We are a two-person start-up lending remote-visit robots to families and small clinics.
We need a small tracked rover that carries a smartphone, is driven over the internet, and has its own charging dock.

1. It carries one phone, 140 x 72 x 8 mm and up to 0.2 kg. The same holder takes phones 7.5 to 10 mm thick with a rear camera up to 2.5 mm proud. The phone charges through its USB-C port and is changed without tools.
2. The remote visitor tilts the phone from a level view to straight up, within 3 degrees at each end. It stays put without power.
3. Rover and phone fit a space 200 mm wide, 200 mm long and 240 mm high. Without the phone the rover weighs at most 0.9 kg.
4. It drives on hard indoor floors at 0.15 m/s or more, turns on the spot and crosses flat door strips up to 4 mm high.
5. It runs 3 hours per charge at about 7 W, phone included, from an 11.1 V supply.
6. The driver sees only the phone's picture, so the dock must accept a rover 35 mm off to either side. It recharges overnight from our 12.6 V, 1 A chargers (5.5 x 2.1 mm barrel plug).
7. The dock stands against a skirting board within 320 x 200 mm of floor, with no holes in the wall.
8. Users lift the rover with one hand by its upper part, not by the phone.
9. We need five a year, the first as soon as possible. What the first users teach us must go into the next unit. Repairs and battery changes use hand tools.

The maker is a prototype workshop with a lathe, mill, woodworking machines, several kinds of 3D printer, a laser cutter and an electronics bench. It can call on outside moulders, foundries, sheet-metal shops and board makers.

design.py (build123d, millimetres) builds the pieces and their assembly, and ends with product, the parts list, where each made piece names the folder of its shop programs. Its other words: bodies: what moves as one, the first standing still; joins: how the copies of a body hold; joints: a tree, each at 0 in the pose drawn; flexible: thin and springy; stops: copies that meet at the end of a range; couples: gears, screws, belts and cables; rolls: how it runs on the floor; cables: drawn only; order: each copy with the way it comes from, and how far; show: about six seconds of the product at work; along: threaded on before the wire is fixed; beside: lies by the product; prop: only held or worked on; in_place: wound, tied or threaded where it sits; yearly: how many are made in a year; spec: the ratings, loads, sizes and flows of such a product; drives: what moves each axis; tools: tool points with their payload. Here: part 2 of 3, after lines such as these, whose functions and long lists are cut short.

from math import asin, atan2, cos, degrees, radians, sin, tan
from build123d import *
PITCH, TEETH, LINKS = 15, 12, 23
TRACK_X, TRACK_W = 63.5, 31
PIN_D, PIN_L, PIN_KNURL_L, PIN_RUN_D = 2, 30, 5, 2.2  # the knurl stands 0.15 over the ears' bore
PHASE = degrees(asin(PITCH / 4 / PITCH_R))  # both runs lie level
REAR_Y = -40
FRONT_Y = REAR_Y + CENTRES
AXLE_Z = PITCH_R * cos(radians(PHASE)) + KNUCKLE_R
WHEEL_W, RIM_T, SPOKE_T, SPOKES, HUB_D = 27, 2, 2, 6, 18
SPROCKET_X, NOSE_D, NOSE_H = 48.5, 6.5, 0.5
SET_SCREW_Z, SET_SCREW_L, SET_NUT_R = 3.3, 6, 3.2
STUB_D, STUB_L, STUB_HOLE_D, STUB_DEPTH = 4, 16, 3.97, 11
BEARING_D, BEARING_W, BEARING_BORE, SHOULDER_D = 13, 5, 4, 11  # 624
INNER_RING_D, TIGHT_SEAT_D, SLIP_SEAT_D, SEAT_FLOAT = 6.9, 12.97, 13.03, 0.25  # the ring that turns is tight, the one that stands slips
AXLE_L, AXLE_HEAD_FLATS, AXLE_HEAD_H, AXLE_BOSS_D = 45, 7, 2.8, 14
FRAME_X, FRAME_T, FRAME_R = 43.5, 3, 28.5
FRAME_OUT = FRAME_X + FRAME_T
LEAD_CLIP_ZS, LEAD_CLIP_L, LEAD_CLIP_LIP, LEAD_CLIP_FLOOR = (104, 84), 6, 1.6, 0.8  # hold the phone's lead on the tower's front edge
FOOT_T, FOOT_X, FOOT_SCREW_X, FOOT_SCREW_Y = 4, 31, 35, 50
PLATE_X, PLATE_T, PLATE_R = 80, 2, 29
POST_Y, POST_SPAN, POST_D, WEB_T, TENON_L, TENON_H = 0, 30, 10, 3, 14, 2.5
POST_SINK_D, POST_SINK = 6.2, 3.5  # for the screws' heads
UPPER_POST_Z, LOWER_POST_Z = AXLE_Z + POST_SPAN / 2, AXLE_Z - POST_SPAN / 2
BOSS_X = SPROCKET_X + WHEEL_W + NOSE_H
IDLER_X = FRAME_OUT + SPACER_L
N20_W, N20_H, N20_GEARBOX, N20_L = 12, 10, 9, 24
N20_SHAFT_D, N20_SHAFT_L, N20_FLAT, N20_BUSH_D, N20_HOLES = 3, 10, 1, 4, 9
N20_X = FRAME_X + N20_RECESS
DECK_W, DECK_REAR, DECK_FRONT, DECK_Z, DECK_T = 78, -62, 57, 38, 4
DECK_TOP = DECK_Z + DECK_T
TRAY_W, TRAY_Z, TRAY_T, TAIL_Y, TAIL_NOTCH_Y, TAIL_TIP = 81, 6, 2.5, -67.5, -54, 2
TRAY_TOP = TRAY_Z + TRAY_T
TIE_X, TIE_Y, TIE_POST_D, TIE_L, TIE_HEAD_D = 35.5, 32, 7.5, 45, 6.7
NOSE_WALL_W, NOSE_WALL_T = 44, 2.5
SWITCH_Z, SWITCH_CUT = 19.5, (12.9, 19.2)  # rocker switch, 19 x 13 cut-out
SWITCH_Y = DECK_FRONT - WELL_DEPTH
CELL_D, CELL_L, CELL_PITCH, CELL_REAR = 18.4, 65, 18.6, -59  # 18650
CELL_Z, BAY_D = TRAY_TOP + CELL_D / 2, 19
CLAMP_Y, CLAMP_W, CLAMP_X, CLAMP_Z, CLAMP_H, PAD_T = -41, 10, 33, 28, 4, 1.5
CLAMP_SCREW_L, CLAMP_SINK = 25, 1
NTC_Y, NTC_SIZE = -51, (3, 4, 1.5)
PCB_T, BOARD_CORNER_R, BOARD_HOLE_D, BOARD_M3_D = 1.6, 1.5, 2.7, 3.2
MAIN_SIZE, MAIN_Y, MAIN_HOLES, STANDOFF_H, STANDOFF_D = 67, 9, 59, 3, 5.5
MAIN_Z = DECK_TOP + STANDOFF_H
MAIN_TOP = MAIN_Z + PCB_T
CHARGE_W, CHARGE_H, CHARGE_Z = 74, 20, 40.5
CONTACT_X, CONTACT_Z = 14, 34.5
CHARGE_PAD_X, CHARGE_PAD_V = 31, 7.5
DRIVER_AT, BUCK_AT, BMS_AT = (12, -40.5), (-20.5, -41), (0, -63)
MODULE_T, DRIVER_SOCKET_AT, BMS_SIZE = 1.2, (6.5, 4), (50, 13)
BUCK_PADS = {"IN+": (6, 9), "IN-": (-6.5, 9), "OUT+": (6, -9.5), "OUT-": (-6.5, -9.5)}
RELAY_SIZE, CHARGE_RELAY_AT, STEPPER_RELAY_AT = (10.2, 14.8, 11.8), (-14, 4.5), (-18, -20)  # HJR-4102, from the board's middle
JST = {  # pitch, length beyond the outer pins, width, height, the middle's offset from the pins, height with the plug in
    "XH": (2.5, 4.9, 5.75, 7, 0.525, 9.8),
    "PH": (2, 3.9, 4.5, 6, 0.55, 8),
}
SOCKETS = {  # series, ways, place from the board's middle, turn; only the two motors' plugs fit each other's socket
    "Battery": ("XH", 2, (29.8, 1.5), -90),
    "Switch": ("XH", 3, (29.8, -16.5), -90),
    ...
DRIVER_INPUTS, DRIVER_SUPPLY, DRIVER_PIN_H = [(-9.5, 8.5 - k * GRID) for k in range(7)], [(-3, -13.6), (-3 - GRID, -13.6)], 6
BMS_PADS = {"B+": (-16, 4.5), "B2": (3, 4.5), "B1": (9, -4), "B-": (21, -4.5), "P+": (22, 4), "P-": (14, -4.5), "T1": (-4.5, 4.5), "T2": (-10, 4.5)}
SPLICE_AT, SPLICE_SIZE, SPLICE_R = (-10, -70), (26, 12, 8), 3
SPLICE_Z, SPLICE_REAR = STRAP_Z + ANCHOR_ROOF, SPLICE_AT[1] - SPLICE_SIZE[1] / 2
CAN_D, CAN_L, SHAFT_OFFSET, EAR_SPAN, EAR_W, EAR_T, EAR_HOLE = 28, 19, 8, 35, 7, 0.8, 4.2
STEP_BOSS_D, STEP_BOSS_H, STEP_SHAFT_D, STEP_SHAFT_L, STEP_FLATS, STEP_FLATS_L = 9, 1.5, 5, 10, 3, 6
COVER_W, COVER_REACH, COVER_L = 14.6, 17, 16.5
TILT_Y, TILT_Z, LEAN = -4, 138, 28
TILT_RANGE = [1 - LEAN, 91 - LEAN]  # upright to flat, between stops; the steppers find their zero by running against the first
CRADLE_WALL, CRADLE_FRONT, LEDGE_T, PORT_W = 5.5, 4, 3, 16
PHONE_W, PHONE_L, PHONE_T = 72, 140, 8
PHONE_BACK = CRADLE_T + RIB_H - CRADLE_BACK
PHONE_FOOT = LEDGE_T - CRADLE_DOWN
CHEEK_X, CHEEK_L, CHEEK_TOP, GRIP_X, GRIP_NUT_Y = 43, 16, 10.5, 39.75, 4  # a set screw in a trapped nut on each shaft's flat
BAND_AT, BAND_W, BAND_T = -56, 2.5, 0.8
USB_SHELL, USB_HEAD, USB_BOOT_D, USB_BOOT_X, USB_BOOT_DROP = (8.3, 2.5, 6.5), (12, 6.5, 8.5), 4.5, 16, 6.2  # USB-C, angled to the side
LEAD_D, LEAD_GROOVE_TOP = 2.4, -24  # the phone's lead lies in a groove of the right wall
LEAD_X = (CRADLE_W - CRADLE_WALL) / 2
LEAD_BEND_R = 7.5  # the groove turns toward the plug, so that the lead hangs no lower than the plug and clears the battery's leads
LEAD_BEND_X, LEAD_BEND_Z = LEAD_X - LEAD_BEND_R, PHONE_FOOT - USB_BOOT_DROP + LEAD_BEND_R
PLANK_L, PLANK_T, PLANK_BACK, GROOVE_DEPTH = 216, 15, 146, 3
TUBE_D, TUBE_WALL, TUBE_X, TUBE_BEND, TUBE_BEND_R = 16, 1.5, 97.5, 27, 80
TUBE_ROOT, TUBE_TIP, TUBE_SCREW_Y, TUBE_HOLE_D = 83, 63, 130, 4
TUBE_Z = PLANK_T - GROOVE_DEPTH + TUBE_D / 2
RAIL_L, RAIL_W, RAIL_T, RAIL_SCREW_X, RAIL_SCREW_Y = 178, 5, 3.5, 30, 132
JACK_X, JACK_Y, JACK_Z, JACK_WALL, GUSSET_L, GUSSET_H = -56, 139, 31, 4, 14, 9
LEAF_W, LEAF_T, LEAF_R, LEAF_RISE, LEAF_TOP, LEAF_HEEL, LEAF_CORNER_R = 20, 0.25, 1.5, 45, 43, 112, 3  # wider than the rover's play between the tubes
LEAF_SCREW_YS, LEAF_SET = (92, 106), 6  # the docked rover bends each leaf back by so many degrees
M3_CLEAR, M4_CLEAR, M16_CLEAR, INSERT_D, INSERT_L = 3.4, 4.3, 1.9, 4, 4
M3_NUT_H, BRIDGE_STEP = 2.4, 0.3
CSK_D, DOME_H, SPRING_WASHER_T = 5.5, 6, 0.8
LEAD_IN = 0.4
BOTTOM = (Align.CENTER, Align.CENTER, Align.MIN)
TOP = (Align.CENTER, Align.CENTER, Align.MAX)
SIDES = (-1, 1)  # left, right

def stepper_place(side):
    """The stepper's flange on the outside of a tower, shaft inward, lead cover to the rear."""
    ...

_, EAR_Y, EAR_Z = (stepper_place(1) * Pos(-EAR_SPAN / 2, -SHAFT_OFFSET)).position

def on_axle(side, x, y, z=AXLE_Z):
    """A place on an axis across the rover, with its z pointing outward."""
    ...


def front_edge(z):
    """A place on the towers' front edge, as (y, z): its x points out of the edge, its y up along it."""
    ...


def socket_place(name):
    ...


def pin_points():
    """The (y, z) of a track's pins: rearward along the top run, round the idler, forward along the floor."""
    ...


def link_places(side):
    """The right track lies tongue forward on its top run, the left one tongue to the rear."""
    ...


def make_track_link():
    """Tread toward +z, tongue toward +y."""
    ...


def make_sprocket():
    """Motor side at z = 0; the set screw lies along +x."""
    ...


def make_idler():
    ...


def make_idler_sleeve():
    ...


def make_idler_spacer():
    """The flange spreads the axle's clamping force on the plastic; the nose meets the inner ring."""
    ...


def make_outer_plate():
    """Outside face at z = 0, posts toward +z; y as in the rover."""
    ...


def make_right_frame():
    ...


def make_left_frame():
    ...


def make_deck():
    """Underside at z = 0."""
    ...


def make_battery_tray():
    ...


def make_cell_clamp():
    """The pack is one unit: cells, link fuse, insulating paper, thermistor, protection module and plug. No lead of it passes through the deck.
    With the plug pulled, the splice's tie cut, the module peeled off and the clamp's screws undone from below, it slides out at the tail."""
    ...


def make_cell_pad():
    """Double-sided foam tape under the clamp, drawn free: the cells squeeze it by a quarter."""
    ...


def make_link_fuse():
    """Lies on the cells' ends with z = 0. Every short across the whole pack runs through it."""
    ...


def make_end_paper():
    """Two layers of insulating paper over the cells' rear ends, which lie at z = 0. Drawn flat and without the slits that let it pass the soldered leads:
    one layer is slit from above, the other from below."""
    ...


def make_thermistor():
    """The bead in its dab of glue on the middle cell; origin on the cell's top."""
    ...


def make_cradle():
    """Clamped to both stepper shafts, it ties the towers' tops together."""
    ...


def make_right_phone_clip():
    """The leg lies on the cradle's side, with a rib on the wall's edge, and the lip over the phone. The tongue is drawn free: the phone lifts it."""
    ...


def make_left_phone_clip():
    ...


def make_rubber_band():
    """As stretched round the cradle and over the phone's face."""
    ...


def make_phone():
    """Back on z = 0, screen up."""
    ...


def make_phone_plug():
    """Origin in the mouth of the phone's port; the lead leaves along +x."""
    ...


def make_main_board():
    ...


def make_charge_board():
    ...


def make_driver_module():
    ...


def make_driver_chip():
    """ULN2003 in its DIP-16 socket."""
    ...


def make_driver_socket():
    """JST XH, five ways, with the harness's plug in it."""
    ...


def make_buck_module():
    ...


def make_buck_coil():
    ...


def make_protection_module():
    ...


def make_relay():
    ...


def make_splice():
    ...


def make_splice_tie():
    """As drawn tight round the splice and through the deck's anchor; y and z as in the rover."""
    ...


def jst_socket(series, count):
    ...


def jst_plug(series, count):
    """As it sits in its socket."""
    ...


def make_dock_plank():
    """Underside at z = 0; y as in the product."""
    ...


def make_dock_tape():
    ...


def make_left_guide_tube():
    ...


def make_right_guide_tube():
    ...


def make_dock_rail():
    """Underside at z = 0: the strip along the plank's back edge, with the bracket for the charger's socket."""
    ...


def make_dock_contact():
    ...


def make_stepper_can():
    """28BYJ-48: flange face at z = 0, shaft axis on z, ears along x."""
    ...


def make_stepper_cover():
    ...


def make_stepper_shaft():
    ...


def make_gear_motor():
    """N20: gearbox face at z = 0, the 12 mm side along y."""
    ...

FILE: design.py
def make_gear_motor_shaft():
    with BuildPart() as shaft:
        with Locations((0, 0, N20_SHAFT_L)):
            Cylinder(N20_SHAFT_D / 2, N20_SHAFT_L + 4, align=TOP)
            chamfer(shaft.edges().group_by(Axis.Z)[-1], 0.3)
        with Locations((N20_FLAT, 0, N20_SHAFT_L)):
            Box(1, N20_SHAFT_D, N20_SHAFT_L - 2, align=(Align.MIN, Align.CENTER, Align.MAX), mode=Mode.SUBTRACT)
    return shaft.part


def ring(bore, outside, height, edge=0):
    with BuildPart() as part:
        Cylinder(outside / 2, height, align=BOTTOM)
        if edge:
            chamfer(part.edges().filter_by(GeomType.CIRCLE), edge)
        Hole(bore / 2)
    return part.part


def dowel(d, length):
    with BuildPart() as pin:
        Cylinder(d / 2, length, align=BOTTOM)
        chamfer(pin.edges().filter_by(GeomType.CIRCLE), d / 10)
    return pin.part


def make_track_pin():
    """Plain end at z = 0."""
    with BuildPart() as pin:
        add(dowel(PIN_D, PIN_L))
        with Locations((0, 0, PIN_L)):  # the knurl's grooves without the crests between them
            with PolarLocations(PIN_D / 2, 6):
                Box(0.25, 0.2, PIN_KNURL_L, align=TOP, mode=Mode.SUBTRACT)
    return pin.part


def cross_recess(d):
    with BuildSketch() as cross:
        Rectangle(d, d / 4)
        Rectangle(d / 4, d)
    return cross.sketch


def pan_screw(d, length, head_d, head_h):
    """ISO 7045 and ISO 7049."""
    with BuildPart() as screw:
        Cylinder(head_d / 2, head_h, align=BOTTOM)
        fillet(screw.edges().group_by(Axis.Z)[-1], head_h / 2)
        Cylinder(d / 2, length, align=TOP)
        chamfer(screw.edges().group_by(Axis.Z)[0], d / 8)
        extrude(Pos(0, 0, head_h) * cross_recess(d), amount=-0.6 * head_h, mode=Mode.SUBTRACT)
    return screw.part


def make_foot_screw():
    """ISO 7046 M3 x 8."""
    with BuildPart() as screw:
        Cylinder(3 / 2, FOOT_T + DECK_T, align=TOP)
        Cone(3 / 2, CSK_D / 2, (CSK_D - 3) / 2, align=TOP)
        extrude(cross_recess(3), amount=-1.2, mode=Mode.SUBTRACT)
    return screw.part


def countersunk_screw(length):
    """ISO 10642 M3."""
    with BuildPart() as screw:
        Cylinder(3 / 2, length, align=TOP)
        chamfer(screw.edges().group_by(Axis.Z)[0], 0.3)
        Cone(3 / 2, TIE_HEAD_D / 2, (TIE_HEAD_D - 3) / 2, align=TOP)
        with BuildSketch():
            RegularPolygon(2 / 2, 6, major_radius=False)
        extrude(amount=-1.3, mode=Mode.SUBTRACT)
    return screw.part


def cap_screw(length):
    """ISO 4762 M3."""
    with BuildPart() as screw:
        Cylinder(5.5 / 2, 3, align=BOTTOM)
        Cylinder(3 / 2, length, align=TOP)
        chamfer(screw.edges().group_by(Axis.Z)[0], 0.3)
        with BuildSketch(Plane.XY.offset(3)):
            RegularPolygon(2.5 / 2, 6, major_radius=False)
        extrude(amount=-1.3, mode=Mode.SUBTRACT)
    return screw.part


def make_idler_axle():
    """ISO 4017 M4 x 45."""
    with BuildPart() as bolt:
        with BuildSketch():
            RegularPolygon(AXLE_HEAD_FLATS / 2, 6, major_radius=False)
        extrude(amount=AXLE_HEAD_H)
        Cylinder(BEARING_BORE / 2, AXLE_L, align=TOP)
        chamfer(bolt.edges().group_by(Axis.Z)[0], LEAD_IN)
    return bolt.part


def heat_set_insert(length):
    with BuildPart() as insert:
        Cylinder(INSERT_D / 2, length, align=TOP)
        Hole(3 / 2)
    return insert.part


def make_set_screw():
    with BuildPart() as screw:
        Cylinder(3 / 2, SET_SCREW_L, align=TOP)
        chamfer(screw.edges().group_by(Axis.Z)[0], 0.35)
        with BuildSketch():
            RegularPolygon(1.5 / 2, 6, major_radius=False)
        extrude(amount=-2, mode=Mode.SUBTRACT)
    return screw.part


def nut(d, flats, height, collar=0):
    with BuildPart() as part:
        with BuildSketch():
            RegularPolygon(flats / 2, 6, major_radius=False)
        extrude(amount=height)
        if collar:
            Cylinder(flats / 2 - 0.3, collar, align=BOTTOM)
        Hole(d / 2)
    return part.part


def make_dome_nut():
    """DIN 1587 M3."""
    with BuildPart() as dome:
        with BuildSketch():
            RegularPolygon(5.5 / 2, 6, major_radius=False)
        extrude(amount=2.4)
        Cylinder(2.6, DOME_H - 2.6, align=BOTTOM)
        with Locations((0, 0, DOME_H - 2.6)):
            Sphere(2.6)
        Cylinder(3 / 2, 3.6, align=BOTTOM, mode=Mode.SUBTRACT)
    return dome.part


def make_cell():
    shoulder = CELL_L - 1.2
    with BuildPart() as cell:
        Cylinder(CELL_D / 2, shoulder, align=BOTTOM)
        chamfer(cell.edges().filter_by(GeomType.CIRCLE), 0.45)
        with Locations((0, 0, shoulder - 3)):  # crimp
            Torus(CELL_D / 2 + 0.5, 0.8, mode=Mode.SUBTRACT)
        with Locations((0, 0, shoulder)):  # the sleeve's edge, and the insulating ring under it
            CounterBoreHole(4.8, 6.8, 0.2, 0.6)
        Cylinder(3.3, CELL_L, align=BOTTOM)
    return cell.part


def make_switch():
    with BuildPart() as switch:
        Box(19, 12.7, 11, align=TOP)
        Box(21, 15, 2, align=BOTTOM)
        with GridLocations(7, 0, 2, 1):
            Box(0.8, 4.8, 17.1, align=TOP)
        with BuildSketch(Plane.XZ):
            Polygon((-8.3, 2), (8.3, 2), (8.3, 5), (0, 3.1), (-8.3, 3.1), align=None)
        extrude(amount=5, both=True)
    return switch.part


def make_jack():
    with BuildPart() as jack:
        Cylinder(5, 2, align=BOTTOM)
        Cylinder(4, 8, align=TOP)
        Cylinder(3.25, 13, align=TOP)
        with Locations((0, 0, 2)):
            Hole(5.5 / 2, 10)
    return jack.part


def make_charger_plug():
    with BuildPart() as plug:
        Cylinder(5.5 / 2, 9.5, align=TOP)
        Cylinder(4.5, 16, align=BOTTOM)
        with Locations((0, 0, 16)):
            Cone(3.5, 2.2, 8, align=BOTTOM)
    return plug.part


CRADLE_PLACE = Pos(0, TILT_Y, TILT_Z) * Rot(LEAN, 0, 0)
PORT_PLACE = CRADLE_PLACE * Pos(0, PHONE_BACK + PHONE_T / 2, PHONE_FOOT)
FLIP = Rot(180, 0, 0)
FORWARD = Rot(-90, 0, 0)  # z toward +y
REARWARD = Rot(90, 0, 0)
CORNERS = [(sx, sy) for sx in SIDES for sy in SIDES]

if __name__ == "__main__":
    link, track_pin, sprocket, idler = make_track_link(), make_track_pin(), make_sprocket(), make_idler()
    outer_plate, sleeve, spacer = make_outer_plate(), make_idler_sleeve(), make_idler_spacer()
    inner_ring, outer_ring = ring(BEARING_BORE, INNER_RING_D, BEARING_W), ring(INNER_RING_D + 0.4, BEARING_D, BEARING_W, 0.3)
    gear_motor, gear_shaft, stub = make_gear_motor(), make_gear_motor_shaft(), dowel(STUB_D, STUB_L)
    can, cover, stepper_shaft = make_stepper_can(), make_stepper_cover(), make_stepper_shaft()
    m3_nut, lock_nut, dome_nut, washer, insert = nut(3, 5.5, M3_NUT_H), nut(4, 7, 3.2, 5), make_dome_nut(), ring(4.3, 9, 0.8), heat_set_insert(INSERT_L)
    foot_screw, set_screw, cell, contact = make_foot_screw(), make_set_screw(), make_cell(), make_dock_contact()
    motor_screw, short_screw, plate_screw, brace_screw = pan_screw(1.6, 4, 3.2, 1.3), pan_screw(3, 8, 5.6, 2.4), cap_screw(35), cap_screw(40)
    tie_screw, clamp_screw, axle, frame_insert = countersunk_screw(TIE_L), countersunk_screw(CLAMP_SCREW_L), make_idler_axle(), heat_set_insert(FRAME_T)
    board_screw, tapping_screw = pan_screw(2.2, 6.5, 4.2, 1.8), pan_screw(2.9, 9.5, 5.5, 2.4)
    spring_washer, rail_screw, tube_screw = ring(3.1, 6.2, SPRING_WASHER_T), pan_screw(2.9, 13, 5.5, 2.4), pan_screw(3.5, 25, 6.6, 2.9)

    drive = {s: Pos(0, FRONT_Y, AXLE_Z) * Rot(-PHASE, 0, 0) * on_axle(s, 0, 0, 0) * Rot(0, 0, 90 + s * 90) for s in SIDES}  # set screw uppermost
    set_place = {s: drive[s] * Pos(0, 0, SPROCKET_X + SET_SCREW_Z) * Rot(0, 90, 0) for s in SIDES}
    bearings = [on_axle(s, x, y) for s in SIDES for x, y in ((BOSS_X, FRONT_Y), (IDLER_X, REAR_Y), (IDLER_X + WHEEL_W - BEARING_W, REAR_Y))]
    grips = [CRADLE_PLACE * Pos(s * GRIP_X, 0, 0) * FORWARD for s in SIDES]
    motor_socket, motor_plug = jst_socket(*SOCKETS["Left motor"][:2]), jst_plug(*SOCKETS["Left motor"][:2])
    driver = Pos(*DRIVER_AT, DECK_TOP)
    jack = Pos(JACK_X, JACK_Y, JACK_Z) * Rot(0, -90, 0)

    assembly = Compound(children=[
        Pos(0, 0, DECK_Z) * make_deck(),  # Deck-1
        Location() * make_left_frame(),  # Left frame-1
        Location() * make_right_frame(),  # Right frame-1
        *[Pos(sx * FOOT_SCREW_X, sy * FOOT_SCREW_Y, DECK_TOP) * insert for sx, sy in CORNERS],  # Insert
        *[Pos(sx * FOOT_SCREW_X, sy * FOOT_SCREW_Y, DECK_TOP + FOOT_T) * foot_screw for sx, sy in CORNERS],  # Foot screw
        *[on_axle(-s, -PLATE_X - PLATE_T, 0) * outer_plate for s in SIDES],  # Outer plate
        *[on_axle(s, FRAME_OUT, POST_Y, UPPER_POST_Z) * frame_insert for s in SIDES],  # Frame insert
        *[on_axle(s, PLATE_X + PLATE_T - POST_SINK, POST_Y, UPPER_POST_Z) * plate_screw for s in SIDES],  # Plate screw
        *[on_axle(s, PLATE_X + PLATE_T - POST_SINK, POST_Y, LOWER_POST_Z) * brace_screw for s in SIDES],  # Brace screw
        *[on_axle(s, N20_X, FRONT_Y) * gear_motor for s in SIDES],  # Drive motor
        *[drive[s] * Pos(0, 0, N20_X) * gear_shaft for s in SIDES],  # Drive motor shaft
        *[on_axle(s, FRAME_OUT, FRONT_Y + k * N20_HOLES / 2) * motor_screw for s, k in CORNERS],  # Motor screw
        *[drive[s] * Pos(0, 0, SPROCKET_X) * sprocket for s in SIDES],  # Sprocket
        *[set_place[s] * Pos(0, 0, SET_NUT_R) * m3_nut for s in SIDES],  # Sprocket nut
        *[set_place[s] * Pos(0, 0, N20_FLAT + SET_SCREW_L) * set_screw for s in SIDES],  # Set screw
        *[on_axle(s, BOSS_X - STUB_DEPTH, FRONT_Y) * stub for s in SIDES],  # Stub axle
        *[place * inner_ring for place in bearings],  # Bearing inner ring
        *[place * outer_ring for place in bearings],  # Bearing outer ring
        *[on_axle(s, IDLER_X, REAR_Y) * idler for s in SIDES],  # Idler
        *[on_axle(s, IDLER_X + BEARING_W, REAR_Y) * sleeve for s in SIDES],  # Idler sleeve
        *[place * spacer for s in SIDES for place in (on_axle(s, FRAME_OUT, REAR_Y), on_axle(-s, -PLATE_X, REAR_Y))],  # Idler spacer
        *[on_axle(-s, -FRAME_X, REAR_Y) * Rot(0, 0, 90) * axle for s in SIDES],  # Idler axle
        *[on_axle(s, PLATE_X + PLATE_T, REAR_Y) * washer for s in SIDES],  # Axle washer
        *[on_axle(s, PLATE_X + PLATE_T + 0.8, REAR_Y) * lock_nut for s in SIDES],  # Axle nut
        *[place * link for s in SIDES for place in link_places(s)],  # Track link
        *[on_axle(s, TRACK_X - PIN_L / 2, y, z) * track_pin for s in SIDES for y, z in pin_points()],  # Track pin
        Location() * make_battery_tray(),  # Battery tray-1
        *[on_axle(s, FRAME_X, POST_Y, LOWER_POST_Z) * insert for s in SIDES],  # Tray insert
        *[Pos(sx * TIE_X, sy * TIE_Y, TRAY_Z) * FLIP * tie_screw for sx, sy in CORNERS],  # Tie screw
        *[Pos(sx * TIE_X, sy * TIE_Y, DECK_TOP) * Rot(0, 0, 30) * m3_nut for sx, sy in CORNERS],  # Tie nut
        Pos(-CELL_PITCH, CELL_REAR, CELL_Z) * FORWARD * cell,  # Cell-1
        Pos(0, CELL_REAR + CELL_L, CELL_Z) * REARWARD * cell,  # Cell-2
        Pos(CELL_PITCH, CELL_REAR + CELL_L, CELL_Z) * REARWARD * cell,  # Cell-3
        Pos(-CELL_PITCH / 2, CELL_REAR + CELL_L, CELL_Z) * FORWARD * make_link_fuse(),  # Link fuse-1
        Pos(0, CELL_REAR, CELL_Z) * REARWARD * make_end_paper(),  # End paper-1
        Pos(0, CLAMP_Y, 0) * make_cell_clamp(),  # Cell clamp-1
        Pos(0, CLAMP_Y, CLAMP_Z) * make_cell_pad(),  # Cell pad-1
        *[Pos(s * CLAMP_X, CLAMP_Y, CLAMP_Z + CLAMP_H) * insert for s in SIDES],  # Clamp insert
        *[Pos(s * CLAMP_X, CLAMP_Y, TRAY_Z + CLAMP_SINK) * FLIP * clamp_screw for s in SIDES],  # Clamp screw
        Pos(0, NTC_Y, TRAY_TOP + CELL_D) * make_thermistor(),  # Thermistor-1
        Pos(0, SWITCH_Y, SWITCH_Z) * FORWARD * Rot(0, 0, 90) * make_switch(),  # Main switch-1
        Pos(0, MAIN_Y, MAIN_Z) * make_main_board(),  # Main board-1
        Pos(0, MAIN_Y, MAIN_TOP) * Pos(*CHARGE_RELAY_AT) * make_relay(),  # Charge relay-1
        Pos(0, MAIN_Y, MAIN_TOP) * Pos(*STEPPER_RELAY_AT) * Rot(0, 0, 90) * make_relay(),  # Stepper relay-1
        socket_place("Battery") * jst_socket(*SOCKETS["Battery"][:2]),  # Battery socket-1
        socket_place("Battery") * jst_plug(*SOCKETS["Battery"][:2]),  # Battery plug-1
        socket_place("Switch") * jst_socket(*SOCKETS["Switch"][:2]),  # Switch socket-1
        socket_place("Switch") * jst_plug(*SOCKETS["Switch"][:2]),  # Switch plug-1
        socket_place("Charge") * jst_socket(*SOCKETS["Charge"][:2]),  # Charge socket-1
        socket_place("Charge") * jst_plug(*SOCKETS["Charge"][:2]),  # Charge plug-1
        socket_place("Converter") * jst_socket(*SOCKETS["Converter"][:2]),  # Converter socket-1
        socket_place("Converter") * jst_plug(*SOCKETS["Converter"][:2]),  # Converter plug-1
        socket_place("Stepper") * jst_socket(*SOCKETS["Stepper"][:2]),  # Stepper socket-1
        socket_place("Stepper") * jst_plug(*SOCKETS["Stepper"][:2]),  # Stepper plug-1
        *[socket_place(name) * motor_socket for name in ("Left motor", "Right motor")],  # Motor socket
        *[socket_place(name) * motor_plug for name in ("Left motor", "Right motor")],  # Motor plug
        *[Pos(sx * MAIN_HOLES / 2, MAIN_Y + sy * MAIN_HOLES / 2, MAIN_TOP) * board_screw for sx, sy in CORNERS],  # Board screw
        Pos(0, DECK_FRONT, CHARGE_Z) * Rot(0, 0, 180) * REARWARD * make_charge_board(),  # Charge board-1
        *[Pos(s * CONTACT_X, DECK_FRONT - NOSE_WALL_T, CONTACT_Z) * REARWARD * spring_washer for s in SIDES],  # Contact washer
        *[Pos(s * CONTACT_X, DECK_FRONT - NOSE_WALL_T - SPRING_WASHER_T, CONTACT_Z) * REARWARD * short_screw for s in SIDES],  # Contact screw
        *[Pos(s * CONTACT_X, DECK_FRONT + PCB_T, CONTACT_Z) * FORWARD * dome_nut for s in SIDES],  # Contact nut
        driver * make_driver_module(),  # Stepper driver-1
        driver * Pos(-2.5, -2, MODULE_T) * make_driver_chip(),  # Stepper driver chip-1
        driver * Pos(*DRIVER_SOCKET_AT, MODULE_T) * make_driver_socket(),  # Stepper driver socket-1
        Pos(*BUCK_AT, DECK_TOP) * make_buck_module(),  # Buck converter-1
        Pos(*BUCK_AT, DECK_TOP) * Pos(-2, 5, MODULE_T) * make_buck_coil(),  # Buck converter coil-1
        Pos(*BMS_AT, DECK_TOP) * make_protection_module(),  # Battery protection-1
        Pos(*SPLICE_AT, SPLICE_Z) * make_splice(),  # Harness splice-1
        Pos(SPLICE_AT[0], 0, 0) * make_splice_tie(),  # Splice tie-1
        *[stepper_place(s) * can for s in SIDES],  # Tilt stepper
        *[stepper_place(s) * cover for s in SIDES],  # Tilt stepper cover
        *[CRADLE_PLACE * on_axle(-s, -FRAME_OUT, 0, 0) * stepper_shaft for s in SIDES],  # Tilt stepper shaft
        on_axle(1, -FRAME_X, EAR_Y, EAR_Z) * short_screw,  # Ear screw-1
        on_axle(-1, -FRAME_X, EAR_Y, EAR_Z) * pan_screw(3, 35, 5.6, 2.4),  # Long ear screw-1
        *[stepper_place(s) * Pos(-s * EAR_SPAN / 2, -SHAFT_OFFSET, -EAR_T) * FLIP * m3_nut for s in SIDES],  # Ear nut
        CRADLE_PLACE * make_cradle(),  # Cradle-1
        *[place * Pos(0, 0, GRIP_NUT_Y) * m3_nut for place in grips],  # Cradle nut
        *[place * Pos(0, 0, STEP_FLATS / 2 + SET_SCREW_L) * set_screw for place in grips],  # Cradle set screw
        CRADLE_PLACE * make_left_phone_clip(),  # Left phone clip-1
        CRADLE_PLACE * make_right_phone_clip(),  # Right phone clip-1
        CRADLE_PLACE * Pos(0, 0, BAND_AT) * make_rubber_band(),  # Rubber band-1
        CRADLE_PLACE * Pos(0, PHONE_BACK, PHONE_FOOT + PHONE_L / 2) * Rot(0, 0, 180) * REARWARD * make_phone(),  # Phone-1
        PORT_PLACE * make_phone_plug(),  # Phone plug-1
        Location() * make_dock_plank(),  # Dock plank-1
        Pos(0, PLANK_BACK, PLANK_T / 2) * make_dock_tape(),  # Dock tape-1
        Pos(-TUBE_X, PLANK_BACK, TUBE_Z) * make_left_guide_tube(),  # Left guide tube-1
        Pos(TUBE_X, PLANK_BACK, TUBE_Z) * make_right_guide_tube(),  # Right guide tube-1
        *[Pos(s * TUBE_X, TUBE_SCREW_Y, TUBE_Z + TUBE_D / 2) * tube_screw for s in SIDES],  # Tube screw
        Pos(0, 0, PLANK_T) * make_dock_rail(),  # Dock rail-1
        *[Pos(s * RAIL_SCREW_X, RAIL_SCREW_Y, PLANK_T + RAIL_T) * rail_screw for s in SIDES],  # Rail screw
        *[Pos(s * CONTACT_X, 0, 0) * contact for s in SIDES],  # Dock contact
        *[Pos(s * CONTACT_X, y, PLANK_T + LEAF_T) * tapping_screw for s in SIDES for y in LEAF_SCREW_YS],  # Dock contact screw
        jack * make_jack(),  # Charger socket-1
        jack * Pos(0, 0, -JACK_WALL) * FLIP * nut(8, 10, 2),  # Charger socket nut-1
        jack * Pos(0, 0, 2) * make_charger_plug(),  # Charger plug-1
    ])


def copies(name, *numbers):
    return [f"{name}-{n}" for n in numbers]


def made(folder, material, finish, **more):
    return {"folder": folder, "material": material, "finish": finish, **more}


CREAM, BLUE, AMBER = "#e9e0cb plastic", "#1c4fb0 plastic", "#d98e12 plastic"
STEPPER = "28BYJ-48 geared stepper motor 5 V 64:1"
GEAR_MOTOR = "N20 gear motor 12 V 100:1 150 rpm"
DRIVER = "ULN2003 stepper driver module"
BUCK = "MP1584 buck converter module 5 V 3 A"
CONNECTORS = {name.split()[-1].title(): row[:2] for name, row in SOCKETS.items()}
PLUGGED = [(f"{name} plug-{n}", f"{name} socket-{n}") for name in CONNECTORS for n in ((1, 2) if name == "Motor" else (1,))]


def links_of(n):
    return copies("Track link", *range((n - 1) * LINKS + 1, n * LINKS + 1))


def pins_of(n):
    return copies("Track pin", *range((n - 1) * LINKS + 1, n * LINKS + 1))


def track_joins(n):
    """Each pin's knurl bites into the outer ear of one link; frame and outer plate overlap its ends."""
    pins = pins_of(n)
    return [[pin, link, "press"] for pin, link in zip(pins if n == 1 else pins[1:] + pins[:1], links_of(n))]


def track_unit(n):
    """One side, built on its frame: motors, wheels, track, outer plate. On the rover, two screws and the axle nut free the plate from outside."""
    s = SIDES[n - 1]
    out, inward = [s, 0, 0], [-s, 0, 0]
    bearing = lambda k: [f"Bearing inner ring-{3 * n - 3 + k}", f"Bearing outer ring-{3 * n - 3 + k}"]
    pair = lambda name: copies(name, 2 * n - 1, 2 * n)
    upright = [0, sin(radians(PHASE)), cos(radians(PHASE))]
    name = ("left", "right")[n - 1]
    outward = [list((place * Pos(0, 0, 1)).position - place.position) for place in link_places(s)]
    return [
        {"group": f"{name} sprocket", "steps": [{"put": [f"Sprocket-{n}"]}, {"put": [f"Stub axle-{n}"], "from": out, "travel": 15}, {"put": bearing(1), "from": out, "travel": 10},
                                               {"put": [f"Sprocket nut-{n}"], "from": inward, "travel": 10}]},
        {"group": f"{name} idler", "steps": [{"put": [f"Idler-{n}"]}, {"put": bearing(2), "from": inward, "travel": 10}, {"put": [f"Idler sleeve-{n}"], "from": out, "travel": 25}, {"put": bearing(3), "from": out, "travel": 10}]},
        {"group": f"{name} side", "steps": [
            {"put": [f"{name.title()} frame-1"]},
            {"put": [f"Frame insert-{n}"], "from": out, "travel": 10},
            {"put": [f"Drive motor-{n}", f"Drive motor shaft-{n}"], "from": inward, "travel": 30},
            {"put": pair("Motor screw"), "from": out, "travel": 10},
            {"put": [f"@{name} sprocket"], "from": out, "travel": 15},
            {"put": [f"Set screw-{n}"], "from": upright, "travel": 30},
            {"put": [f"Idler axle-{n}"], "from": inward, "travel": 60},
            {"put": pair("Idler spacer")[:1], "from": out, "travel": 45},
            {"put": [f"@{name} idler"], "from": out, "travel": 45},
            {"put": pair("Idler spacer")[1:], "from": out, "travel": 20},
            *[{"put": [link], "from": way, "travel": 15} for link, way in zip(links_of(n), outward)],
            {"put": pins_of(n), "from": out, "travel": 45},
            {"put": [f"Outer plate-{n}"], "from": out, "travel": 50},
            {"put": [f"Plate screw-{n}"], "from": out, "travel": 45},
            {"put": [f"Axle washer-{n}"], "from": out, "travel": 10},
            {"put": [f"Axle nut-{n}"], "from": out, "travel": 10},
            {"put": [f"Tilt stepper-{n}", f"Tilt stepper cover-{n}", f"Tilt stepper shaft-{n}"], "from": out, "travel": 20},
            {"put": [("Ear screw-1", "Long ear screw-1")[n - 1]], "from": inward, "travel": 40},
            {"put": [f"Ear nut-{n}"], "from": out, "travel": 40},
        ]},
    ]


# ---------------------------------------------------------------- wiring

PINK, NAVY, RED, YELLOW, ORANGE, GREEN, SKY, WHITE, TAN, BLACK = "#e87f9a", "#20307a", "#c0202c", "#e2c21c", "#ee7a1c", "#12836a", "#1f6fd0", "#eeeeee", "#d9b86a", "#141414"
STEPPER_COLOURS = [PINK, NAVY, RED, YELLOW, ORANGE]  # as they leave the motors, and as the splice's joints lie
LEFT_JOINTS = [PINK, YELLOW, RED, NAVY, ORANGE]  # the left stepper's blue and yellow change places, so that both turn the cradle the same way
DRIVER_WAYS = [RED, ORANGE, YELLOW, PINK, NAVY]  # the 28BYJ-48's plug, from the rear: the coils' common on 5 V, then outputs D to A
SIGNAL_D, POWER_D, SLEEVE_OD = 1.1, 1.4, 3.8  # 26 AWG, 22 AWG, heat-shrink and tape
SPLICE = Vector(*SPLICE_AT, SPLICE_Z + SPLICE_SIZE[2] / 2)
LEFT_RUN = [(-61, -36, 127), (-64, -40, 104), (-62, -47, 90), (-58, -54, 78), (-45, -63, 66), (-31, -69, 53)]
RIGHT_RUN = [(57, -36, 124), (52, -43, 99), (44, -51, 83), (39, -58, 66), (30, -66, 56), (16, -70, 51)]
DRIVER_RUN = [(24, -41, 59), (28, -52, 55), (23, -63, 52), (12, -66, 51)]
SWITCH_RUN = [(23, -2, 60), (16, 5, 57), (11, 16, 55), (7, 28, 57)]
INPUT_RUN = [(7, -6, 57.5), (10, -17, 57.5), (13, -25, 57)]
COIL_AT, COIL_R, COIL_DROOP = (-6, -87, 44), 10, 25


def ways(points):
    """The direction of a run at each of its points."""
    points = [Vector(p) for p in points]
    steps = [(b - a).normalized() for a, b in zip(points, points[1:])]
    return [steps[0], *[(a + b).normalized() for a, b in zip(steps, steps[1:])], steps[-1]]


def wire(colour, points, d=SIGNAL_D, on_cradle=0):
    """on_cradle: so many of the first points move with the cradle."""
    return {"d": d, "finish": f"{colour} plastic",
            "through": [["cradle" if k < on_cradle else "hull", [round(v, 2) for v in Vector(p)], [round(v, 3) for v in way]] for k, (p, way) in enumerate(zip(points, ways(points)))]}


def strand(run, k, count=5):
    """Wire k of a round bundle that follows the run."""
    turn, points = radians(k * 360 / count), []
    for p, way in zip(run, ways(run)):
        across = way.cross(Vector(0.2, 0, 1)).normalized()
        points.append(Vector(p) + (across * cos(turn) + across.cross(way) * sin(turn)) * (SIGNAL_D * count / 5.5))
    return points


def lead(point, way, length):
    """A terminal and the straight piece of wire that leaves it."""
    return [Vector(point), Vector(point) + Vector(way) * length]


def plug_way(name, pin):
    series, count = SOCKETS[name][:2]
    pitch, *_, middle, mated = JST[series]
    return lead((socket_place(name) * Pos((pin - (count + 1) / 2) * pitch, -middle, mated)).position, UP, 2)


def module_pad(at, pad, height=0):
    return lead((at[0] + pad[0], at[1] + pad[1], DECK_TOP + MODULE_T + height), UP, 3)


def bms(name):
    return module_pad(BMS_AT, BMS_PADS[name], 0.5)


def buck(name):
    return module_pad(BUCK_AT, BUCK_PADS[name], 0.5)


def cell_end(column, way, up=0):
    """The rear (-1) or front (1) end of the left, middle or right cell (-1, 0, 1)."""
    return lead((column * CELL_PITCH, CELL_REAR + CELL_L * (way > 0), CELL_Z + up), (0, way, 0), 2.5)


def motor_tag(side, k):
    return lead((side * (N20_X - N20_L - 2), FRONT_Y + 4 * k, AXLE_Z), (-side, 0, 0), 3)


def splice_end(side, k):
    """From a wire's soldered joint, under the tape, out to one end of the splice; wires that change places cross over and under the common."""
    joint = STEPPER_COLOURS.index(LEFT_JOINTS[k]) if side < 0 else k
    start, end = SPLICE + (0, (joint - 2) * SIGNAL_D, 0), SPLICE + (side * (SPLICE_SIZE[0] / 2 + 2), (k - 2) * SIGNAL_D, 0)
    return [start, (start + end) / 2 + (0, 0, (joint - k) * SIGNAL_D / 2), end]


def stepper_harness():
    wires = []
    for k, colour in enumerate(STEPPER_COLOURS):
        for side, run in zip(SIDES, (LEFT_RUN, RIGHT_RUN)):
            outlet = stepper_place(side) * Pos((k - 2) * SIGNAL_D, -SHAFT_OFFSET - COVER_REACH, -3.5)
            wires.append(wire(colour, [outlet.position, (outlet * Pos(0, -2.5)).position, *strand(run, k), *splice_end(side, k)[::-1]]))
        plug = module_pad(DRIVER_AT, (DRIVER_SOCKET_AT[0], DRIVER_SOCKET_AT[1] + (DRIVER_WAYS.index(colour) - 2) * 2.5), 9)
        wires.append(wire(colour, [*plug, *strand(DRIVER_RUN, k), SPLICE + (SPLICE_SIZE[0] / 2 - 2, 1 + k / 2, k / 2 - 1), splice_end(1, k)[0]]))
        hank = Pos(*COIL_AT) * Rot(COIL_DROOP, 0, 0)  # the spare length, two turns under the tape
        turns = [(hank * Rot(0, 0, 60 - 60 * n) * Pos(COIL_R + (k - 2) * SIGNAL_D * cos(n / 3), 0, (k - 2) * SIGNAL_D * sin(n / 3) - n / 4 + 1)).position for n in range(1, 11)]
        wires.append(wire(colour, [SPLICE + (7 + k / 2, -4, k / 2 - 1), *turns, SPLICE + (-3 - k / 2, -4, k / 2 - 2)]))
    bands = [[SPLICE + (x, 0, 0) for x in (16, 23)], [(hank * Pos(x, -COIL_R, -0.3)).position for x in (-3, 2)]]
    return [*wires, wire("#b5342c", LEFT_RUN[-3:], SLEEVE_OD), *[wire(BLACK, band, 5 * SIGNAL_D) for band in bands]]


def pack_wiring():
    """The leads between cells and protection module go round the deck's rear edge."""
    return [
        wire(RED, [*cell_end(1, -1, -1), (10, -64, 16), (-10, -64, 16), *cell_end(-1, -1, -1)[::-1]], POWER_D),
        wire(GREEN, [*cell_end(0, -1, 1), (-8, -66, 21), (-25, -65, 24), (-32, -66, 36), (-29, -63, 47), (-21, -59, 49), *bms("B+")[::-1]], POWER_D),
        wire(BLACK, [*cell_end(1, 1), (18, 13, 25), (17, 4, 33), (10, -40, 34), (3, -64, 33), (0, -78, 32), (2, -88, 28), (14, -93, 26), (29, -87, 28), (34, -76, 33), (29, -72, 44), *bms("B-")[::-1]], POWER_D),
        wire(NAVY, [*cell_end(1, -1, 1.5), (15, -67, 26), (12, -73, 37), (10, -72, 45), *bms("B1")[::-1]]),
        wire(NAVY, [*cell_end(0, 1, 4), (-1, 12, 27), (0, 4, 33), (5, -44, 34), (8, -66, 35), (8, -72, 40), (7, -70, 46), (5, -63, 48), *bms("B2")[::-1]]),
        *[wire(BLACK, [*lead((-k, NTC_Y, TRAY_TOP + CELL_D + NTC_SIZE[2]), UP, 3), (1 - k, -57, 35), (5 - k, -68, 36), (6 - k, -72, 41), (6 - k, -69, 45), (3 - k, -63, 46), (-1 - 4 * k, -59.5, 48), *bms(pad)[::-1]], 0.6)
          for k, pad in enumerate(("T1", "T2"))],
        wire(RED, [*bms("P+"), (29, -57, 50), (36, -46, 52), (41, -22, 52), (39, 2, 56), (34, 11, 61), *plug_way("Battery", 1)[::-1]], POWER_D),
        wire(GREEN, [*bms("P-"), (21, -73, 47), (31, -68, 49), (40, -55, 51), (41.5, -34, 55), (38, -10, 57), (34, 6, 61), *plug_way("Battery", 2)[::-1]], POWER_D),
    ]

def board_wiring():
    """Under the phone's plug, which swings down to 62 above the floor, no wire rises over 60."""
    switch_tags = [lead((0, SWITCH_Y - 17, SWITCH_Z + up), BEHIND, 3) for up in (3.5, -3.5)]
    charge_pads = [lead((s * CHARGE_PAD_X, DECK_FRONT, CHARGE_Z + CHARGE_PAD_V), BEHIND, 3) for s in SIDES]
    inputs = [module_pad(DRIVER_AT, at, DRIVER_PIN_H)[::-1] for at in DRIVER_INPUTS[:4] + DRIVER_SUPPLY]
    return [
        *[wire(colour, [*plug_way("Switch", 2 * k + 1), (27, -4 - 3 * k, 61), *strand(SWITCH_RUN, k, 2), (2 * k - 1, 41, 58), (2 * k - 1, 45.5, 46), (2 * k - 1, 44, 37), (2 * k - 1, 34, 32 - k),
                        (2 * k - 1, 27 - 3 * k, 27 - 4 * k), *switch_tags[k][::-1]], POWER_D) for k, colour in enumerate((RED, BLACK))],
        wire(BLACK, SWITCH_RUN, SLEEVE_OD),
        *[wire(colour, [*plug_way("Left motor", k + 1), (-22 + k, 27 + k, 60), (-30 - k, 16 + k, 60), (-38 - k, 1, 55), (-40.5, -7 - 1.5 * k, 46), (-41, -7 - 1.5 * k, 37), (-35, 1 - k, 33), (-22 + 2 * k, 20, 33),
                        (-14 + k, 32 + 7 * k, 33), *motor_tag(-1, 2 * k - 1)[::-1]], POWER_D) for k, colour in enumerate((WHITE, RED))],
        *[wire(colour, [*plug_way("Right motor", k + 1), (-9 + 2 * k, 35, 59), (-2 + 2 * k, 45, 55), (6 + 2 * k, 45.5, 45), (9 + 2 * k, 44 + 2 * k, 37), *motor_tag(1, 2 * k - 1)[::-1]], POWER_D) for k, colour in enumerate((SKY, RED))],
        wire(RED, [*charge_pads[0], (-22, 49, 52), (-9, 36, 59), *plug_way("Charge", 1)[::-1]], POWER_D),
        wire(BLACK, [*charge_pads[1], (20, 50, 53), (4, 35, 59), *plug_way("Charge", 3)[::-1]], POWER_D),
        *[wire(colour, [*plug_way("Stepper", k + 1), (13 + 2 * k, 33, 59), (12 + 2 * k, 12, 59), *strand(INPUT_RUN, k, 2), (9, -32 - 2 * k, 56), *inputs[k]]) for k, colour in enumerate((PINK, ORANGE))],
        wire(BLACK, INPUT_RUN, SLEEVE_OD),
        *[wire(colour, [*plug_way("Stepper", k + 3), (25 + k, 37 + k, 59), (33 + k, 28, 58), (36 + k, 10, 57 - k), (35 + k, -17, 57 - k), (27, -25 - k, 57), (12, -35 - 4 * k, 56), *inputs[k + 2]])
          for k, colour in enumerate((SKY, GREEN, WHITE, TAN))],
        wire(SKY, [*plug_way("Converter", 1), (26, 22, 60), (4, 21, 57), (-14, 22.5, 54), (-22, 19, 53), (-22, 2, 52), (-28, -8, 53), (-25, -22, 52), (-18, -27, 51), *buck("IN+")[::-1]], POWER_D),
        wire(TAN, [*plug_way("Converter", 2), (22, 15, 59), (6, 13, 59), (-14, 13, 59.4), (-20, 12, 59.3), (-27, 9, 56), (-35, -8, 53), (-33, -26, 50), *buck("IN-")[::-1]], POWER_D),
        wire(GREEN, [*plug_way("Converter", 4), (22, 11, 58), (19, -7, 53), (8, -21, 53), (-6, -30, 51), (-20, -44, 52), *buck("OUT-")[::-1]]),
        wire(NAVY, [*plug_way("Converter", 3), (24, 12, 59), (21, -8, 54), (11, -23, 52), (-5, -33, 52), (-11, -45, 51), *buck("OUT+")[::-1]]),
    ]


def phone_wiring():
    """From the phone's plug up the cradle's wall, in a free loop beside the tilt axis, down the right tower and under the deck to the converter."""
    groove = CRADLE_FRONT - LEAD_D / 2
    boot = [(PORT_PLACE * Pos(USB_BOOT_X + run, 0, -USB_BOOT_DROP)).position for run in (0, 8)]
    bend = [(LEAD_BEND_X + LEAD_BEND_R * sin(radians(a)), groove, LEAD_BEND_Z - LEAD_BEND_R * cos(radians(a))) for a in range(0, 91, 15)]
    wall = [(CRADLE_PLACE * Pos(*p)).position for p in (*bend, (LEAD_X, groove, BAND_AT), (LEAD_X, groove, LEAD_GROOVE_TOP - 14), (LEAD_X, groove, LEAD_GROOVE_TOP - 10), (LEAD_X, 7, -21), (41, 15, -9))]
    edge = [(front_edge(z) * Pos(LEAD_D / 2, s * LEAD_CLIP_L)).position for z in LEAD_CLIP_ZS for s in (1, -1)]
    tower = [(FRAME_OUT - LEAD_CLIP_FLOOR - LEAD_D / 2, p.X, p.Y) for p in edge]
    loop = [(44, 17, 146), (45, 26, 145), (45, 29, 134), (45, 25, 120)]
    down, fork = [(44, 49, 68), (37, 54, 58), (22, 53, 51), (16, 46, 46), (15, 42, 37), (10, 30, 36), (-8, 0, 36)], (-8, -30, 36)
    return [
        wire(BLACK, [*boot, *wall, *loop, *tower, *down, fork], LEAD_D, len(boot + wall)),
        wire(RED, [fork, (-7, -37, 38), (-7, -39, 45), (-10, -47, 50), *buck("OUT+")[::-1]]),
        wire(BLACK, [fork, (-9, -37, 38), (-9, -39, 45), (-13, -45, 51), (-23, -49, 50), *buck("OUT-")[::-1]]),
    ]


def dock_wiring():
    tags = [lead((JACK_X + 13, JACK_Y - 2 * k, JACK_Z), (1, 0, 0), 4) for k in (0.8, -0.8)]
    heels = [lead((s * CONTACT_X, LEAF_HEEL - 1, PLANK_T + LEAF_T + POWER_D / 2), AHEAD, 5)[::-1] for s in SIDES]
    return [
        wire(RED, [*tags[0], (-25, 131, 23), *heels[0]], POWER_D),
        wire(BLACK, [*tags[1], (-15, 137, 22), (8, 127, 17), *heels[1]], POWER_D),
        wire(BLACK, [(JACK_X - 26, JACK_Y, JACK_Z), (-100, JACK_Y, JACK_Z), (-126, JACK_Y, 36), (-150, JACK_Y, 55), (-165, JACK_Y, 67)], 2.6),  # on to the wall charger
    ]


UP, DOWN, AHEAD, BEHIND = [0, 0, 1], [0, 0, -1], [0, 1, 0], [0, -1, 0]
ALONG_CRADLE, FACING = [0, -sin(radians(LEAN)), cos(radians(LEAN))], [0, cos(radians(LEAN)), sin(radians(LEAN))]

product = {
    "name": "Tracked telepresence rover robot with charging dock",
    "yearly": 5,
    "pieces": {
        "Deck": made("deck", "PETG", BLUE),
        "Left frame": made("left_frame", "PETG", CREAM),
        "Right frame": made("right_frame", "PETG", CREAM),
        "Outer plate": made("outer_plate", "PETG", BLUE),
        "Sprocket": made("sprocket", "PETG", BLUE),
        "Idler": made("idler", "PETG", BLUE),
        "Idler sleeve": made("idler_sleeve", "aluminium 6061-T6", "aluminium"),
        "Idler spacer": made("idler_spacer", "aluminium 6061-T6", "aluminium"),
        "Track link": made("track_link", "PETG", BLUE),
        "Battery tray": made("battery_tray", "PETG", CREAM),
        "Cell clamp": made("cell_clamp", "PETG", CREAM),
        "Cradle": made("cradle", "PETG", CREAM),
        "Left phone clip": made("left_phone_clip", "PETG", AMBER, flexible=True),
        "Right phone clip": made("right_phone_clip", "PETG", AMBER, flexible=True),
        "Main board": made("main_board", "FR4", "black plastic"),
        "Charge board": made("charge_board", "FR4", "#14583a plastic"),
        "Dock plank": made("dock_plank", "pine", "pine"),
        "Left guide tube": made("left_guide_tube", "PVC", "#7d8a94 plastic"),
        "Right guide tube": made("right_guide_tube", "PVC", "#7d8a94 plastic"),
        "Dock rail": made("dock_rail", "PETG", CREAM),
        "Dock contact": made("dock_contact", "phosphor bronze", "bronze", flexible=True),
        "Drive motor": {"bought": GEAR_MOTOR, "finish": "brass", "grams": 9,
                        "threads": [{"male": False, "d": 1.6, "pitch": 0.35, "from": [0, s * N20_HOLES / 2, 0], "to": [0, s * N20_HOLES / 2, -3]} for s in SIDES]},
        "Drive motor shaft": {"bought": GEAR_MOTOR, "finish": "steel", "grams": 1},
        "Tilt stepper": {"bought": STEPPER, "finish": "zinc steel", "grams": 32},
        "Tilt stepper cover": {"bought": STEPPER, "finish": "#1272c4 plastic", "grams": 1},
        "Tilt stepper shaft": {"bought": STEPPER, "finish": "brass", "grams": 2},
        "Bearing inner ring": {"bought": "BEARING 624"},
        "Bearing outer ring": {"bought": "BEARING 624"},
        "Cell": {"bought": "CELL 18650", "finish": "#9a9a98 plastic", "grams": 46},
        "Link fuse": {"bought": "resettable strap fuse (PTC) for battery packs, 3.8 A hold, 15 V, 100 A break", "finish": "nickel", "grams": 0.4},
        "End paper": {"bought": "self-adhesive insulating paper (fish paper) 0.25 thick, two layers", "finish": "#7f9a86 plastic", "grams": 0.6},
        "Cell pad": {"bought": "double-sided foam tape 12 x 1.5", "finish": "black rubber", "material": "foam", "grams": 0.2},
        "Charge relay": {"bought": "signal relay HJR-4102, coil 5 V, contacts 3 A", "finish": "#e08a14 plastic", "grams": 3.5},
        "Stepper relay": {"bought": "signal relay HK4100F, coil 5 V, contacts 3 A", "finish": "#0f78a8 plastic", "grams": 3.5},
        **{f"{name} socket": {"bought": f"JST {series} header, {count} ways, keyed", "finish": "black plastic", "grams": 0.3} for name, (series, count) in CONNECTORS.items()},
        **{f"{name} plug": {"bought": f"JST {series} crimp plug, {count} ways, keyed", "finish": "black plastic", "grams": 0.3} for name, (series, count) in CONNECTORS.items()},
        "Main switch": {"bought": "SWITCH rocker"},
        "Stepper driver": {"bought": DRIVER, "finish": "#14583a plastic", "material": "FR4", "grams": 4},
        "Stepper driver chip": {"bought": DRIVER, "finish": "black plastic", "grams": 2},
        "Stepper driver socket": {"bought": DRIVER, "finish": "white plastic", "grams": 1},
        "Buck converter": {"bought": BUCK, "finish": "#14583a plastic", "material": "FR4", "grams": 1.5},
        "Buck converter coil": {"bought": BUCK, "finish": "dark grey plastic", "grams": 0.7},
        "Battery protection": {"bought": "3S lithium protection module (BMS) 11.1 V 8 A with thermistor", "finish": "#16222e plastic", "material": "FR4", "grams": 3},
        "Thermistor": {"bought": "NTC thermistor 10 k, bead", "finish": "black plastic", "grams": 0.1},
        "Harness splice": {"bought": "5-way Y splice for 28BYJ-48 leads, taped", "finish": "black rubber", "grams": 3},  # only the tape is bought: the maker solders the five joints and wraps them
        "Splice tie": {"bought": "cable tie 2.5 x 100", "finish": "black plastic", "material": "PA6", "grams": 0.2, "flexible": True},
        "Rubber band": {"bought": "rubber band 60 x 2.5", "finish": "#2f8f55 rubber", "material": "rubber", "grams": 0.5},
        "Phone": {"bought": "smartphone 140 x 72 x 8", "finish": "#c9ced6 plastic", "grams": 160, "prop": True},
        "Phone plug": {"bought": "angled USB-C plug of a two-core silicone charging lead, 5 V 1.5 A, 56 k pull-up inside", "finish": "black plastic", "grams": 2},  # pulled out by hand before the phone is taken
        "Dock tape": {"bought": "double-sided foam mounting tape 12 x 1", "finish": "white rubber", "material": "foam", "grams": 0.5},
        "Charger socket": {"bought": "JACK 5.5x2.1"},
        "Charger socket nut": {"bought": "panel nut M8 x 1", "finish": "nickel", "grams": 0.5, "threads": [{"male": False, "d": 8, "pitch": 1, "from": [0, 0, 0], "to": [0, 0, 2]}]},
        "Charger plug": {"bought": "barrel plug 5.5 x 2.1 of a 12.6 V 1 A charger", "finish": "black plastic", "grams": 4},
        "Track pin": {"bought": f"knurled hinge pin {PIN_D} x {PIN_L}, knurl {PIN_KNURL_L} long", "finish": "stainless steel", "grams": 0.75},
        "Stub axle": {"bought": f"ISO2338 {STUB_D}x{STUB_L}"},
        # The screws in the inserts and in the gear motors go in with a thread lock that is safe on plastics.
        "Insert": {"bought": "INSERT M3x4"},
        "Foot screw": {"bought": "countersunk cross-recess screw ISO 7046 M3 x 8", "finish": "blackened steel", "grams": 0.5,
                       "threads": [{"male": True, "d": 3, "pitch": 0.5, "from": [0, 0, -1.7], "to": [0, 0, -8]}]},
        "Frame insert": {"bought": "INSERT M3x3"},
        "Tray insert": {"bought": "INSERT M3x4"},
        "Clamp insert": {"bought": "INSERT M3x4"},
        "Plate screw": {"bought": "ISO4762 M3x35"},
        "Brace screw": {"bought": "ISO4762 M3x40"},
        "Motor screw": {"bought": "ISO7045 M1.6x4"},
        "Sprocket nut": {"bought": "ISO4032 M3"},
        "Set screw": {"bought": "ISO4026 M3x6"},  # bears on the shaft's flat, with thread lock in its nut
        "Cradle nut": {"bought": "ISO4032 M3"},
        "Cradle set screw": {"bought": "ISO4026 M3x6"},  # likewise
        "Idler axle": {"bought": "ISO4017 M4x45"},
        "Axle washer": {"bought": "ISO7089 M4"},
        "Axle nut": {"bought": "ISO10511 M4"},
        "Tie screw": {"bought": "ISO10642 M3x45"},
        "Tie nut": {"bought": "ISO4032 M3"},  # locked on the screw's free end by a blob of hot glue, which isn't drawn
        "Clamp screw": {"bought": "ISO10642 M3x25"},
        "Board screw": {"bought": "TAPPING 2.2x6.5"},
        "Contact screw": {"bought": "ISO7045 M3x8"},
        "Contact washer": {"bought": "spring washer DIN 127 M3", "finish": "zinc steel", "grams": 0.1},  # keeps the nut pressed on its bare pad as the wall creeps
        "Contact nut": {"bought": "DIN1587 M3", "finish": "brass"},
        "Ear screw": {"bought": "ISO7045 M3x8"},
        "Long ear screw": {"bought": "ISO7045 M3x35"},
        "Ear nut": {"bought": "ISO4032 M3"},  # a corner points at the can: an open spanner holds it from below while the screw is turned
        "Tube screw": {"bought": "TAPPING 3.5x25"},
        "Rail screw": {"bought": "TAPPING 2.9x13"},
        "Dock contact screw": {"bought": "TAPPING 2.9x9.5"},
    },
    "bodies": {
        "hull": ["Deck-1"],
        **{f"{name} sprocket": [f"Sprocket-{n}", f"Drive motor shaft-{n}", f"Sprocket nut-{n}", f"Set screw-{n}", f"Stub axle-{n}", f"Bearing inner ring-{3 * n - 2}"] for n, name in ((1, "left"), (2, "right"))},
        **{f"{name} idler": [f"Idler-{n}", *copies("Bearing outer ring", 3 * n - 1, 3 * n)] for n, name in ((1, "left"), (2, "right"))},
        "cradle": ["Cradle-1", "Left phone clip-1", "Right phone clip-1", "Rubber band-1", "Phone-1", "Phone plug-1",
                   *copies("Tilt stepper shaft", 1, 2), *copies("Cradle nut", 1, 2), *copies("Cradle set screw", 1, 2)],
    },
    "joins": [
        *track_joins(1), *track_joins(2),
        *[[f"Insert-{k}", "Deck-1", "press"] for k in (1, 2, 3, 4)],
        *[[f"{name} insert-{n}", host, "press"] for n, frame in ((1, "Left frame-1"), (2, "Right frame-1")) for name, host in (("Frame", frame), ("Tray", "Battery tray-1"), ("Clamp", "Cell clamp-1"))],
        *[join for n in (1, 2) for join in (
            [f"Stub axle-{n}", f"Sprocket-{n}", "press"],
            [f"Bearing inner ring-{3 * n - 2}", f"Stub axle-{n}", "press"],
            [f"Bearing outer ring-{3 * n - 1}", f"Idler-{n}", "press"],
            [f"Bearing outer ring-{3 * n}", f"Idler-{n}", "press"])],
        *[[clip, "Cradle-1", "glue"] for clip in ("Left phone clip-1", "Right phone clip-1")],
        ["Main switch-1", "Battery tray-1", "snap"],  # by the switch's own sprung ears, which aren't drawn
        # Plugs go in by hand and are held by their sockets' springs and lock ribs
        *[[plug, socket, "press"] for plug, socket in (*PLUGGED, ("Charger plug-1", "Charger socket-1"))],
        *[[socket, "Main board-1", "solder"] for _, socket in PLUGGED],
        *[[name, "Deck-1", "glue"] for name in ("Stepper driver-1", "Buck converter-1", "Battery protection-1")],
        *[[relay, "Main board-1", "solder"] for relay in ("Charge relay-1", "Stepper relay-1")],
        *[["Splice tie-1", name, "tie"] for name in ("Harness splice-1", "Deck-1")],
        *[["Link fuse-1", cell, "solder"] for cell in copies("Cell", 1, 2)],
        ["Dock tape-1", "Dock plank-1", "glue"],
        ["Rubber band-1", "Cradle-1", "tie"],  # stretched on, with no knot
        ["Thermistor-1", "Cell-2", "glue"],
        *[["End paper-1", cell, "glue"] for cell in copies("Cell", 1, 2, 3)],
        ["Cell pad-1", "Cell clamp-1", "glue"],
        *[[cell, "Cell pad-1", "glue"] for cell in copies("Cell", 1, 2, 3)],
    ],
    "joints": [
        *[{"name": f"{name} drive", "type": "hinge", "on": "hull", "moves": f"{name} sprocket", "at": [s * TRACK_X, FRONT_Y, AXLE_Z], "axis": [-1, 0, 0]} for s, name in ((-1, "left"), (1, "right"))],
        *[{"name": f"{name} idler", "type": "hinge", "on": "hull", "moves": f"{name} idler", "at": [s * TRACK_X, REAR_Y, AXLE_Z], "axis": [-1, 0, 0]} for s, name in ((-1, "left"), (1, "right"))],
        {"name": "tilt", "type": "hinge", "on": "hull", "moves": "cradle", "at": [0, TILT_Y, TILT_Z], "axis": [1, 0, 0], "range": TILT_RANGE},
    ],
    "stops": [{"joint": "tilt", "at": end, "between": ["Cradle-1", "Right frame-1"]} for end in TILT_RANGE],
    # Each track is one chain of hinged links that travels round its wheels and carries the rover on the floor.
    "couples": [{"follows": f"{name} idler", "drive": f"{name} drive", "between": [f"Idler-{n}", f"Sprocket-{n}"], "belt": piece}
                for n, name in ((1, "left"), (2, "right")) for piece in links_of(n) + pins_of(n)],
    "rolls": {"along": [0, 1, 0], "wheels": [["left drive", "Sprocket-1"], ["right drive", "Sprocket-2"]]},
    "drives": [
        # The N20s get about 10.3 V of the pack's 11.1 V, after the series diode and the TB6612FNG.
        *[{"joint": f"{name} drive", "by": [f"Drive motor-{n}", f"Drive motor shaft-{n}"], "rated": 0.053, "peak": 0.12, "speed": 770} for n, name in ((1, "left"), (2, "right"))],
        {"joint": "tilt", "by": ["Tilt stepper-1", "Tilt stepper shaft-1"], "rated": 0.034, "peak": 0.034, "speed": 90},  # Tilt stepper-2 runs in step and adds as much again
    ],
    "tools": [{"on": "Cradle-1", "at": list((CRADLE_PLACE * Pos(0, PHONE_BACK + PHONE_T / 2, PHONE_FOOT + PHONE_L / 2)).position), "payload_kg": 0.2}],
    "beside": ["Dock plank-1"],
    # Rails
    #   pack, 11.1 V (9 to 12.6), 2.5 Ah: three 18650 cells, with the link fuse between the first two > protection module > battery plug > 2 A resettable fuse
    #     > switch plug > main switch > series diode
    #   5 V, 2.2 A at most: converter plug > MP1584 module > phone lead (1.5 A), and back through the same plug for the steppers (0.4 A),
    #     the relay coils (0.08 A) and the 3.3 V rail
    #   3.3 V, 0.2 A: AMS1117 on the converter's 5 V, for ESP8266, MCP23017, CH340 and the TB6612FNG's logic
    #   12.6 V, 1 A: charger > dock socket > dock contacts > contact nuts > charge board (fuse, diode) > charge plug > charge relay, closed at rest > pack
    # Loads
    #   left and right N20, 0.15 A running, 0.5 A stalled: one bridge of the TB6612FNG each, a motor plug each, 22 AWG pairs
    #   both 28BYJ-48, 0.2 A each: MCP23017 lines 1-4, and 5 V through the stepper relay > stepper plug > ULN2003 > taped splice > five wires to each motor,
    #     the left one with its coil order reversed, since the two face each other
    #   phone, 3 W in a call: its lead and USB-C plug; it charges whenever the rover is on, in the dock from the charger
    #   cell temperature: thermistor on the middle cell > protection module.  Each unit's leads are soldered at the unit and end in its plug.
    #   battery voltage: divider on the ESP8266's ADC.  There is no encoder, brake or stop button; the main switch cuts all drives.
    "cables": [*stepper_harness(), *pack_wiring(), *board_wiring(), *phone_wiring(), *dock_wiring()],
    "order": [
        *track_unit(1), *track_unit(2),
        {"group": "cradle", "steps": [{"put": ["Cradle-1"]}, {"put": ["Left phone clip-1"], "from": [-1, 0, 0], "travel": 15}, {"put": ["Right phone clip-1"], "from": [1, 0, 0], "travel": 15},
                                      *[{"put": [f"Cradle nut-{n}"], "from": [-s, 0, 0], "travel": 10} for n, s in enumerate(SIDES, 1)]]},
        {"group": "clamp", "steps": [{"put": ["Cell clamp-1"]}, {"put": copies("Clamp insert", 1, 2), "from": UP, "travel": 10}, {"put": ["Cell pad-1"], "from": DOWN, "travel": 10}]},
        {"group": "pack", "steps": [
            {"put": ["Battery tray-1"]},
            *[{"put": [f"Tray insert-{n}"], "from": [s, 0, 0], "travel": 10} for n, s in enumerate(SIDES, 1)],
            *[{"put": [cell], "from": UP, "travel": 35} for cell in copies("Cell", 1, 2, 3)],
            {"put": ["Link fuse-1"], "from": UP, "travel": 20},
            {"put": ["@clamp"], "from": UP, "travel": 20},
            {"put": copies("Clamp screw", 1, 2), "from": DOWN, "travel": 30},
            {"put": ["Thermistor-1"], "from": UP, "travel": 10},
            {"put": ["End paper-1"], "from": BEHIND, "travel": 15},
            {"put": ["Main switch-1"], "from": AHEAD, "travel": 25},
            {"put": copies("Contact washer", 1, 2), "from": BEHIND, "travel": 12},
            {"put": copies("Contact screw", 1, 2), "from": BEHIND, "travel": 12},
            {"put": ["Charge board-1"], "from": AHEAD, "travel": 15},
            {"put": copies("Contact nut", 1, 2), "from": AHEAD, "travel": 10}]},
        {"group": "controller", "steps": [{"put": ["Main board-1"]}, {"put": ["Charge relay-1", "Stepper relay-1", *(socket for _, socket in PLUGGED)], "from": UP, "travel": 10}]},
        {"put": ["Deck-1"]},
        {"put": copies("Insert", 1, 2, 3, 4), "from": UP, "travel": 10},
        {"put": ["@pack"], "from": DOWN, "travel": 20},
        {"put": copies("Tie screw", 1, 2, 3, 4), "from": DOWN, "travel": 50},
        {"put": copies("Tie nut", 1, 2, 3, 4), "from": UP, "travel": 15},
        {"put": ["@controller"], "from": UP, "travel": 15},
        {"put": copies("Board screw", 1, 2, 3, 4), "from": UP, "travel": 15},
